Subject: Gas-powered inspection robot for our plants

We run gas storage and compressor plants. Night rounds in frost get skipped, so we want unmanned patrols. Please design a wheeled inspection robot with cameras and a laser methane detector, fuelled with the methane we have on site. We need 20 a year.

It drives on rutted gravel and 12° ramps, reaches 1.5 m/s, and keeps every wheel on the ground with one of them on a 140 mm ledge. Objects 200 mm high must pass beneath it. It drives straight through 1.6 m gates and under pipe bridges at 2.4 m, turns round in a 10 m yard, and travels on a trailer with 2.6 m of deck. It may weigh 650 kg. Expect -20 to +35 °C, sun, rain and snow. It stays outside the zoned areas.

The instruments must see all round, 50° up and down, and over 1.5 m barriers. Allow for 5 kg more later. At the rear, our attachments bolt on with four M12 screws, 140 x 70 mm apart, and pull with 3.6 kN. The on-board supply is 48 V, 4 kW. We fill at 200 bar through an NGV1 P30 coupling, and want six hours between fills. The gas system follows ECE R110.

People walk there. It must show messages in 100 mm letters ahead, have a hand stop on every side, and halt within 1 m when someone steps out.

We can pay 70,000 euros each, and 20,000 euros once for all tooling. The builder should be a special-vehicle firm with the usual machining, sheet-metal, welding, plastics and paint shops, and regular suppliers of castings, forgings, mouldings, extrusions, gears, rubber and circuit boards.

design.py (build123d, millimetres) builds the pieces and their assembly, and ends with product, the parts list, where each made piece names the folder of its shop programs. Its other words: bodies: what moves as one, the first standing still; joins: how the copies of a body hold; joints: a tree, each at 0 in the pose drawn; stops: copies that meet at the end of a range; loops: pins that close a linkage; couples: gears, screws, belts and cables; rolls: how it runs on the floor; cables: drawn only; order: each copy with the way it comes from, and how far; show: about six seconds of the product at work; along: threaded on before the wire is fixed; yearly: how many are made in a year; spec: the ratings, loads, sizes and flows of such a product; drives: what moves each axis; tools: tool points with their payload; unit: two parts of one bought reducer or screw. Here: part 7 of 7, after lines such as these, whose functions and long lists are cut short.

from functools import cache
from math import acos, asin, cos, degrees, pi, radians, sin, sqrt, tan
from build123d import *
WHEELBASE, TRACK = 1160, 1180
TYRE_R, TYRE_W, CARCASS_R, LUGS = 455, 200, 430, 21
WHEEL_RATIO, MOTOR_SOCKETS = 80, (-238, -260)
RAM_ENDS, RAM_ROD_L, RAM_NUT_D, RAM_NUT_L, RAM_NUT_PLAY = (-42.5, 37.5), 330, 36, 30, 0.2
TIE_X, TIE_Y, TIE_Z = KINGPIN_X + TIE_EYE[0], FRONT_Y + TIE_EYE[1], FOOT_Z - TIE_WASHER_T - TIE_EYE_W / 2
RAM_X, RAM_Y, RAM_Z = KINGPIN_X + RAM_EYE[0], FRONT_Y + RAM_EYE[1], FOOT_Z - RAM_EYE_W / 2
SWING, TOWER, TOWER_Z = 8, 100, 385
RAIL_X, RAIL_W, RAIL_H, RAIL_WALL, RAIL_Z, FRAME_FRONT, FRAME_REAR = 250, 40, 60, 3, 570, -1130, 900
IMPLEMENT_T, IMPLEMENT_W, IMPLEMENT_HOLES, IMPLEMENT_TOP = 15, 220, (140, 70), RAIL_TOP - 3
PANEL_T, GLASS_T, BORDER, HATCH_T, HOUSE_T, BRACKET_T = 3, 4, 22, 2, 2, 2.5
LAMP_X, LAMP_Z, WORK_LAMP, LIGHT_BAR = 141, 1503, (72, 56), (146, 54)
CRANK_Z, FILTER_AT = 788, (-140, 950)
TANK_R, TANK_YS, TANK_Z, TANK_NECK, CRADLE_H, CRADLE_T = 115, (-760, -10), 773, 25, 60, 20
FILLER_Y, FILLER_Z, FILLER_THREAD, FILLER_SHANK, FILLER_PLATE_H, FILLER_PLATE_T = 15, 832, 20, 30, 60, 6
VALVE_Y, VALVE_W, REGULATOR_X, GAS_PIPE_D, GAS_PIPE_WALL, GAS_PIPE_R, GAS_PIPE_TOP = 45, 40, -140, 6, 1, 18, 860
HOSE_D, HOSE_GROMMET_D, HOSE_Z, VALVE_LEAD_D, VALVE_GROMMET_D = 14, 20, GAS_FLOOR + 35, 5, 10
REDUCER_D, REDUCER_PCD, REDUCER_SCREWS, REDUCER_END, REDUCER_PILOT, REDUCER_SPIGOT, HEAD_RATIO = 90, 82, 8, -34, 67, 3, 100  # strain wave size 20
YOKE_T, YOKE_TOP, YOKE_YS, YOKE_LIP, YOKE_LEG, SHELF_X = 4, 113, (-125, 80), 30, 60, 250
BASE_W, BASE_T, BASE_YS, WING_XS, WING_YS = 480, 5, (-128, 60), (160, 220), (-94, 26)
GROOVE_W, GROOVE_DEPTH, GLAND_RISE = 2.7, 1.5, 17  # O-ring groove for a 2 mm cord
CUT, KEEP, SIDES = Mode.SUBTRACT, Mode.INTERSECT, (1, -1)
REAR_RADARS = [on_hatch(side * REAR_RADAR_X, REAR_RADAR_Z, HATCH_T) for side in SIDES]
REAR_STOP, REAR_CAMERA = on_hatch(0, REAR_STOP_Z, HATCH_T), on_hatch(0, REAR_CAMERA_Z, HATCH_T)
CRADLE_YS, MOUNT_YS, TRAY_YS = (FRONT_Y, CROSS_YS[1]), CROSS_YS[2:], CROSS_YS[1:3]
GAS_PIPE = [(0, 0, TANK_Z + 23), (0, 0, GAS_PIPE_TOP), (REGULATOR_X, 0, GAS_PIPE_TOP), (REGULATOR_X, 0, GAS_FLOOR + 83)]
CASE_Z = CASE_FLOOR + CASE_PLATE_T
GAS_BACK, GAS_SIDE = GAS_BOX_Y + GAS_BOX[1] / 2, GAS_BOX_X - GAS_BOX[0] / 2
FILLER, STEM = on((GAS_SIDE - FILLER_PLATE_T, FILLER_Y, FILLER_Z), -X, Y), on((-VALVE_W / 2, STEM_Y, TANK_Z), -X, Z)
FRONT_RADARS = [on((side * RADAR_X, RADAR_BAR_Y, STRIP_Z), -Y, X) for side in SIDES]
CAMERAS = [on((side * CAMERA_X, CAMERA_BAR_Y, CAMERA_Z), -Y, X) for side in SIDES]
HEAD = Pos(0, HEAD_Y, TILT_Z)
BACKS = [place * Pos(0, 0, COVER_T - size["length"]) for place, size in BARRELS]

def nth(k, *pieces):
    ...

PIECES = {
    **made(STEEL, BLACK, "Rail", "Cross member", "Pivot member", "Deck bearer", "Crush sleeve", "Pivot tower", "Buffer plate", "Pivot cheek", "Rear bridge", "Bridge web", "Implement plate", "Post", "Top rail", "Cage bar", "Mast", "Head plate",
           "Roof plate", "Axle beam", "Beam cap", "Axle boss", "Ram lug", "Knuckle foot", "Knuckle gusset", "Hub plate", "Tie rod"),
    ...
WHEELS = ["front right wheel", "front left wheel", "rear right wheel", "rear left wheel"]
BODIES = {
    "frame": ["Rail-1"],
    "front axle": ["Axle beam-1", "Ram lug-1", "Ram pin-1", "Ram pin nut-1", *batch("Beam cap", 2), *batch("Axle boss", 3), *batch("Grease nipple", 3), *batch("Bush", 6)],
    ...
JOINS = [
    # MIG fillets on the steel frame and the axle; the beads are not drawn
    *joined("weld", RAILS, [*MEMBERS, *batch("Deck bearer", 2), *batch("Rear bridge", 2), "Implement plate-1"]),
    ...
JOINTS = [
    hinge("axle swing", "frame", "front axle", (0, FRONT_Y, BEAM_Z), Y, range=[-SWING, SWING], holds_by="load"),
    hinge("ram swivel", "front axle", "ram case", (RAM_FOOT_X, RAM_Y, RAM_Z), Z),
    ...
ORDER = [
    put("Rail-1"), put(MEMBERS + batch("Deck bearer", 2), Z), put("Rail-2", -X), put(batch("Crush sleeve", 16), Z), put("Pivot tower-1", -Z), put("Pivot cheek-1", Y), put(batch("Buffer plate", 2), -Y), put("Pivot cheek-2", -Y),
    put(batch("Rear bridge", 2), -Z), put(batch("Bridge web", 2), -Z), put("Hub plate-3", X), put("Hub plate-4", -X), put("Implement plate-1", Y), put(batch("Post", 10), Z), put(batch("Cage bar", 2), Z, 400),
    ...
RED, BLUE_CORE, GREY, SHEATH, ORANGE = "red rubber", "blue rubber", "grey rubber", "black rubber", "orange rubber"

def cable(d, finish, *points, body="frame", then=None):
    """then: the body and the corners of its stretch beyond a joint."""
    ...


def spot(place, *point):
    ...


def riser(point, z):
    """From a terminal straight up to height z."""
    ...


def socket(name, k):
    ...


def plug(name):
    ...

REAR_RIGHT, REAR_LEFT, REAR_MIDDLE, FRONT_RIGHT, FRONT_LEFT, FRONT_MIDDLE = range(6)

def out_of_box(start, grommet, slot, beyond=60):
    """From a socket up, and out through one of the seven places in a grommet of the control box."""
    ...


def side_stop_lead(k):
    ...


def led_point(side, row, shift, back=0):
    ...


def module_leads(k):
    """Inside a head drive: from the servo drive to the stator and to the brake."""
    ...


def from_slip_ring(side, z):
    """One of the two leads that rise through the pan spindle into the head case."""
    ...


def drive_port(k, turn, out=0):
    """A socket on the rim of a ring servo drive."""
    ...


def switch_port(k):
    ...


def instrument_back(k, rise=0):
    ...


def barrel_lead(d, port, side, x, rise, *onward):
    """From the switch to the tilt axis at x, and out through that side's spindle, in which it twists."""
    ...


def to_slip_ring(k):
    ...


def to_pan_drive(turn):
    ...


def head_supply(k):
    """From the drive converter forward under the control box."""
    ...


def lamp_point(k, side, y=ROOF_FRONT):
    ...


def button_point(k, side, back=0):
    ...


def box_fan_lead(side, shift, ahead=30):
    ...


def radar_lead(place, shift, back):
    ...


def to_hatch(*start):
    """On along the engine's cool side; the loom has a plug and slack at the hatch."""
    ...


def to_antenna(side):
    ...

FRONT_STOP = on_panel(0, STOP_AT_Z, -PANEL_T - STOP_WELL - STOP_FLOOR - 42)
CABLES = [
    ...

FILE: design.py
    cable(5, SHEATH, *to_hatch(plug("rear stop"), REAR_MIDDLE, 3, 5), *[spot(REAR_STOP, 0, 0, -HATCH_T - back) for back in (80, 42)]),
    cable(5, GREY, *to_hatch(socket("router", 4), REAR_MIDDLE, 6, 0), *[spot(REAR_CAMERA, 0, 0, -back) for back in (85, 45)]),
    cable(5, SHEATH, *to_hatch(plug("rear radar"), REAR_MIDDLE, 4, 4), (-205, 925, 1000), *radar_lead(REAR_RADARS[1], 3, 37)[::-1]),
    *[cable(5, SHEATH, *radar_lead(left, -3 * way, 25), *radar_lead(right, 0, 25)[::-1]) for (right, left), way in ((REAR_RADARS, 1), (FRONT_RADARS, -1))],
    cable(5, SHEATH, *out_of_box(plug("front radar"), FRONT_MIDDLE, 3), *radar_lead(FRONT_RADARS[1], -3, 60)[::-1]),
    cable(4, SHEATH, *out_of_box(plug("box fans"), FRONT_MIDDLE, 5, 30), *box_fan_lead(1, -50, 190)[::-1]),
    cable(4, SHEATH, *box_fan_lead(1, -55), *box_fan_lead(-1, 55)[::-1]),

    cable(5, SHEATH, *out_of_box(socket("router", 8), REAR_RIGHT, 1, 110), *to_antenna(-1)),
    cable(5, SHEATH, *out_of_box(socket("radio stop", 1), REAR_MIDDLE, 1), *to_antenna(1)),

    *[side_stop_lead(k) for k in (0, 1)],
    cable(5, SHEATH, *out_of_box(plug("front stop"), FRONT_LEFT, 5), (0, -1060, 1000), spot(FRONT_STOP, 0, 0, -60), FRONT_STOP.position),
    cable(4, SHEATH, *out_of_box(plug("buttons"), FRONT_LEFT, 1), (205, -1075, 1000), (205, -1075, 775), button_point(0, 1, 125), button_point(0, 1)),
    cable(3, SHEATH, button_point(0, -1), button_point(0, -1, 25), button_point(1, 1, 25), button_point(1, 1)),
    cable(4, SHEATH, *out_of_box(plug("lamps"), FRONT_LEFT, 2), (-LAMP_X, -1060, 1250), lamp_point(0, -1, -1060), lamp_point(0, -1)),
    *[cable(4, SHEATH, lamp_point(k, 1), lamp_point(k, 1, -1068), lamp_point(k + 1, -1, -1068), lamp_point(k + 1, -1)) for k in (0, 1)],
    *[cable(6, GREY, *out_of_box(socket("5 V converter", 1 - k), FRONT_RIGHT, 5 - k), led_point(side, 1, 12, 70), led_point(side, 1, 12)) for k, side in enumerate(SIDES)],
    *[cable(6, GREY, led_point(side, 1, -12), led_point(side, 1, -12, 40), led_point(side, -1, -12, 40), led_point(side, -1, -12)) for side in SIDES],
    *[cable(5, GREY, *out_of_box(socket("router", 3 - 3 * k), FRONT_RIGHT, 3 * k), spot(place, 0, -130, -95), spot(place, 0, 0, -95), spot(place, 0, 0, -45)) for k, place in enumerate(CAMERAS)],

    cable(6, SHEATH, *head_supply(2), *to_slip_ring(0)),
    cable(5, SHEATH, *out_of_box(socket("24 V converter", 1), FRONT_RIGHT, 1, 110), *to_slip_ring(1)),
    cable(5, GREY, *out_of_box(socket("router", 1), FRONT_RIGHT, 2, 110), *to_slip_ring(2)),
    cable(6, SHEATH, *head_supply(1), *to_pan_drive(-90)),
    cable(5, GREY, *out_of_box(socket("router", 2), FRONT_RIGHT, 6, 130), *to_pan_drive(-45)),
    *module_leads(0), *module_leads(1),
    cable(5, SHEATH, *from_slip_ring(-1, CASE_Z + 18), *riser(drive_port(1, -90), CASE_Z + 42)[::-1], body="turret"),
    cable(5, SHEATH, *from_slip_ring(1, CASE_Z + 40), *riser(switch_port(4), CASE_Z + 40)[::-1], body="turret"),
    cable(4, GREY, *riser(switch_port(3), CASE_Z + 33), drive_port(1, -45, 25), drive_port(1, -45), body="turret"),
    barrel_lead(4, 0, 1, -55, 0, instrument_back(0)),
    barrel_lead(4, 1, -1, -60, -2.6, instrument_back(1, -2.6)),
    # the laser's lead runs on through the left barrel
    barrel_lead(5, 2, -1, -50, 4.6, *[spot(BACKS[k], *p) for k, *p in ((1, 0, 4.6, 100), (1, 0, GLAND_RISE, 40), (1, 0, GLAND_RISE, -45), (1, 40, 70, -45), (2, -40, 0, -50), (2, 0, GLAND_RISE, -50))],
                instrument_back(2, GLAND_RISE)),
    # high-pressure hose from the filler to the cylinder's valve, inside the gas box
    cable(HOSE_D, SHEATH, *[spot(FILLER, 0, 0, -FILLER_SHANK - run) for run in (0, 40)], *[(-VALVE_W / 2 - run, FILLER_Y, TANK_Z) for run in (40, 0)]),
    # low-pressure gas hose from the regulator to the mixer
    cable(HOSE_D, "yellow rubber", *[(REGULATOR_X, y, HOSE_Z) for y in (VALVE_Y + 65, GAS_BACK + 55)], *[(FILTER_AT[0], y, FILTER_AT[1]) for y in (GAS_BACK + 55, MOUNT_YS[0] + 195)]),
]

product = {
    "name": "Gas-powered inspection robot",
    "yearly": 20,
    "pieces": PIECES,
    "bodies": BODIES,
    "joins": JOINS,
    "joints": JOINTS,
    "stops": [
        *[{"joint": "axle swing", "at": -side * SWING, "between": ["Axle beam-1", f"Swing buffer-{k + 1}"]} for k, side in enumerate(SIDES)],
        *[{"joint": "steering", "at": end, "between": ["Steering ram rod-1", "Steering ram-1"]} for end in RAM_ENDS],
    ],
    "loops": [{"between": ["ram rod", "right knuckle"], "at": (RAM_X, RAM_Y, RAM_Z), "axis": (0, 0, 1)}, {"between": ["tie rod", "left knuckle"], "at": (-TIE_X, TIE_Y, TIE_Z), "axis": (0, 0, 1)}],
    "couples": [
        *[{"follows": f"{wheel} rotor", "drive": wheel, "ratio": WHEEL_RATIO, "between": nth(k, "Wheel motor rotor", "Gearbox shaft"), "unit": True} for k, wheel in enumerate(WHEELS)],
        *[{"follows": f"{joint} rotor", "drive": joint, "ratio": -HEAD_RATIO, "between": nth(k, "Wave generator", "Reducer output"), "unit": True} for k, joint in enumerate(("pan", "tilt"))],
    ],
    "drives": [
        *[{"joint": wheel, "by": nth(k, "Wheel motor", "Wheel motor rotor"), "rated": 230, "peak": 410, "speed": 225, "brake": True} for k, wheel in enumerate(WHEELS)],
        {"joint": "steering", "by": ["Steering ram-1", "Steering ram rod-1"], "rated": 2500, "peak": 4000, "speed": 38, "brake": True},
        *[{"joint": joint, "by": nth(k, "Head stator", "Head rotor"), "rated": 38, "peak": 80, "speed": 30, "brake": True} for k, joint in enumerate(("pan", "tilt"))],
    ],
    "tools": [{"on": "Barrel base-1", "at": tuple(spot(HEAD, sum(WING_XS) / 2, sum(WING_YS) / 2, YOKE_TOP + BASE_T)), "payload_kg": 5}],
    "rolls": {"along": [0, -1, 0], "wheels": [[wheel, f"Tyre-{k + 1}"] for k, wheel in enumerate(WHEELS)]},
    "cables": CABLES,
    "order": ORDER,
    "show": [
        {"light": True, "move": {"roll": 700}, "seconds": 1.5},
        {"move": {"steering": 35, "pan": -100, "tilt": 25}, "seconds": 1.3},
        {"move": {"steering": -40, "pan": 100, "tilt": -40}, "seconds": 2},
        {"move": {"steering": 0, "pan": 0, "tilt": 0}, "seconds": 1},
        {"move": {"roll": 0}, "seconds": 1.2},
    ],
    "spec": {"grams": 555000, "size": [TRACK + TYRE_W, None, 2090], "volts": 48, "watts": 4000,
             "loads": [{"on": "Implement plate-1", "newtons": 3600, "way": [0, 1, 0], "at": [0, FRAME_REAR + IMPLEMENT_T, RAIL_Z]}],  # the wheels' peak pull
             "flows": [{"of": "methane", "bar": 200, "in": tuple(Vector(GAS_PIPE[0]) + (0, VALVE_Y, 15)), "out": tuple(Vector(GAS_PIPE[-1]) + (0, VALVE_Y, 15)), "bore": 3}]},
}
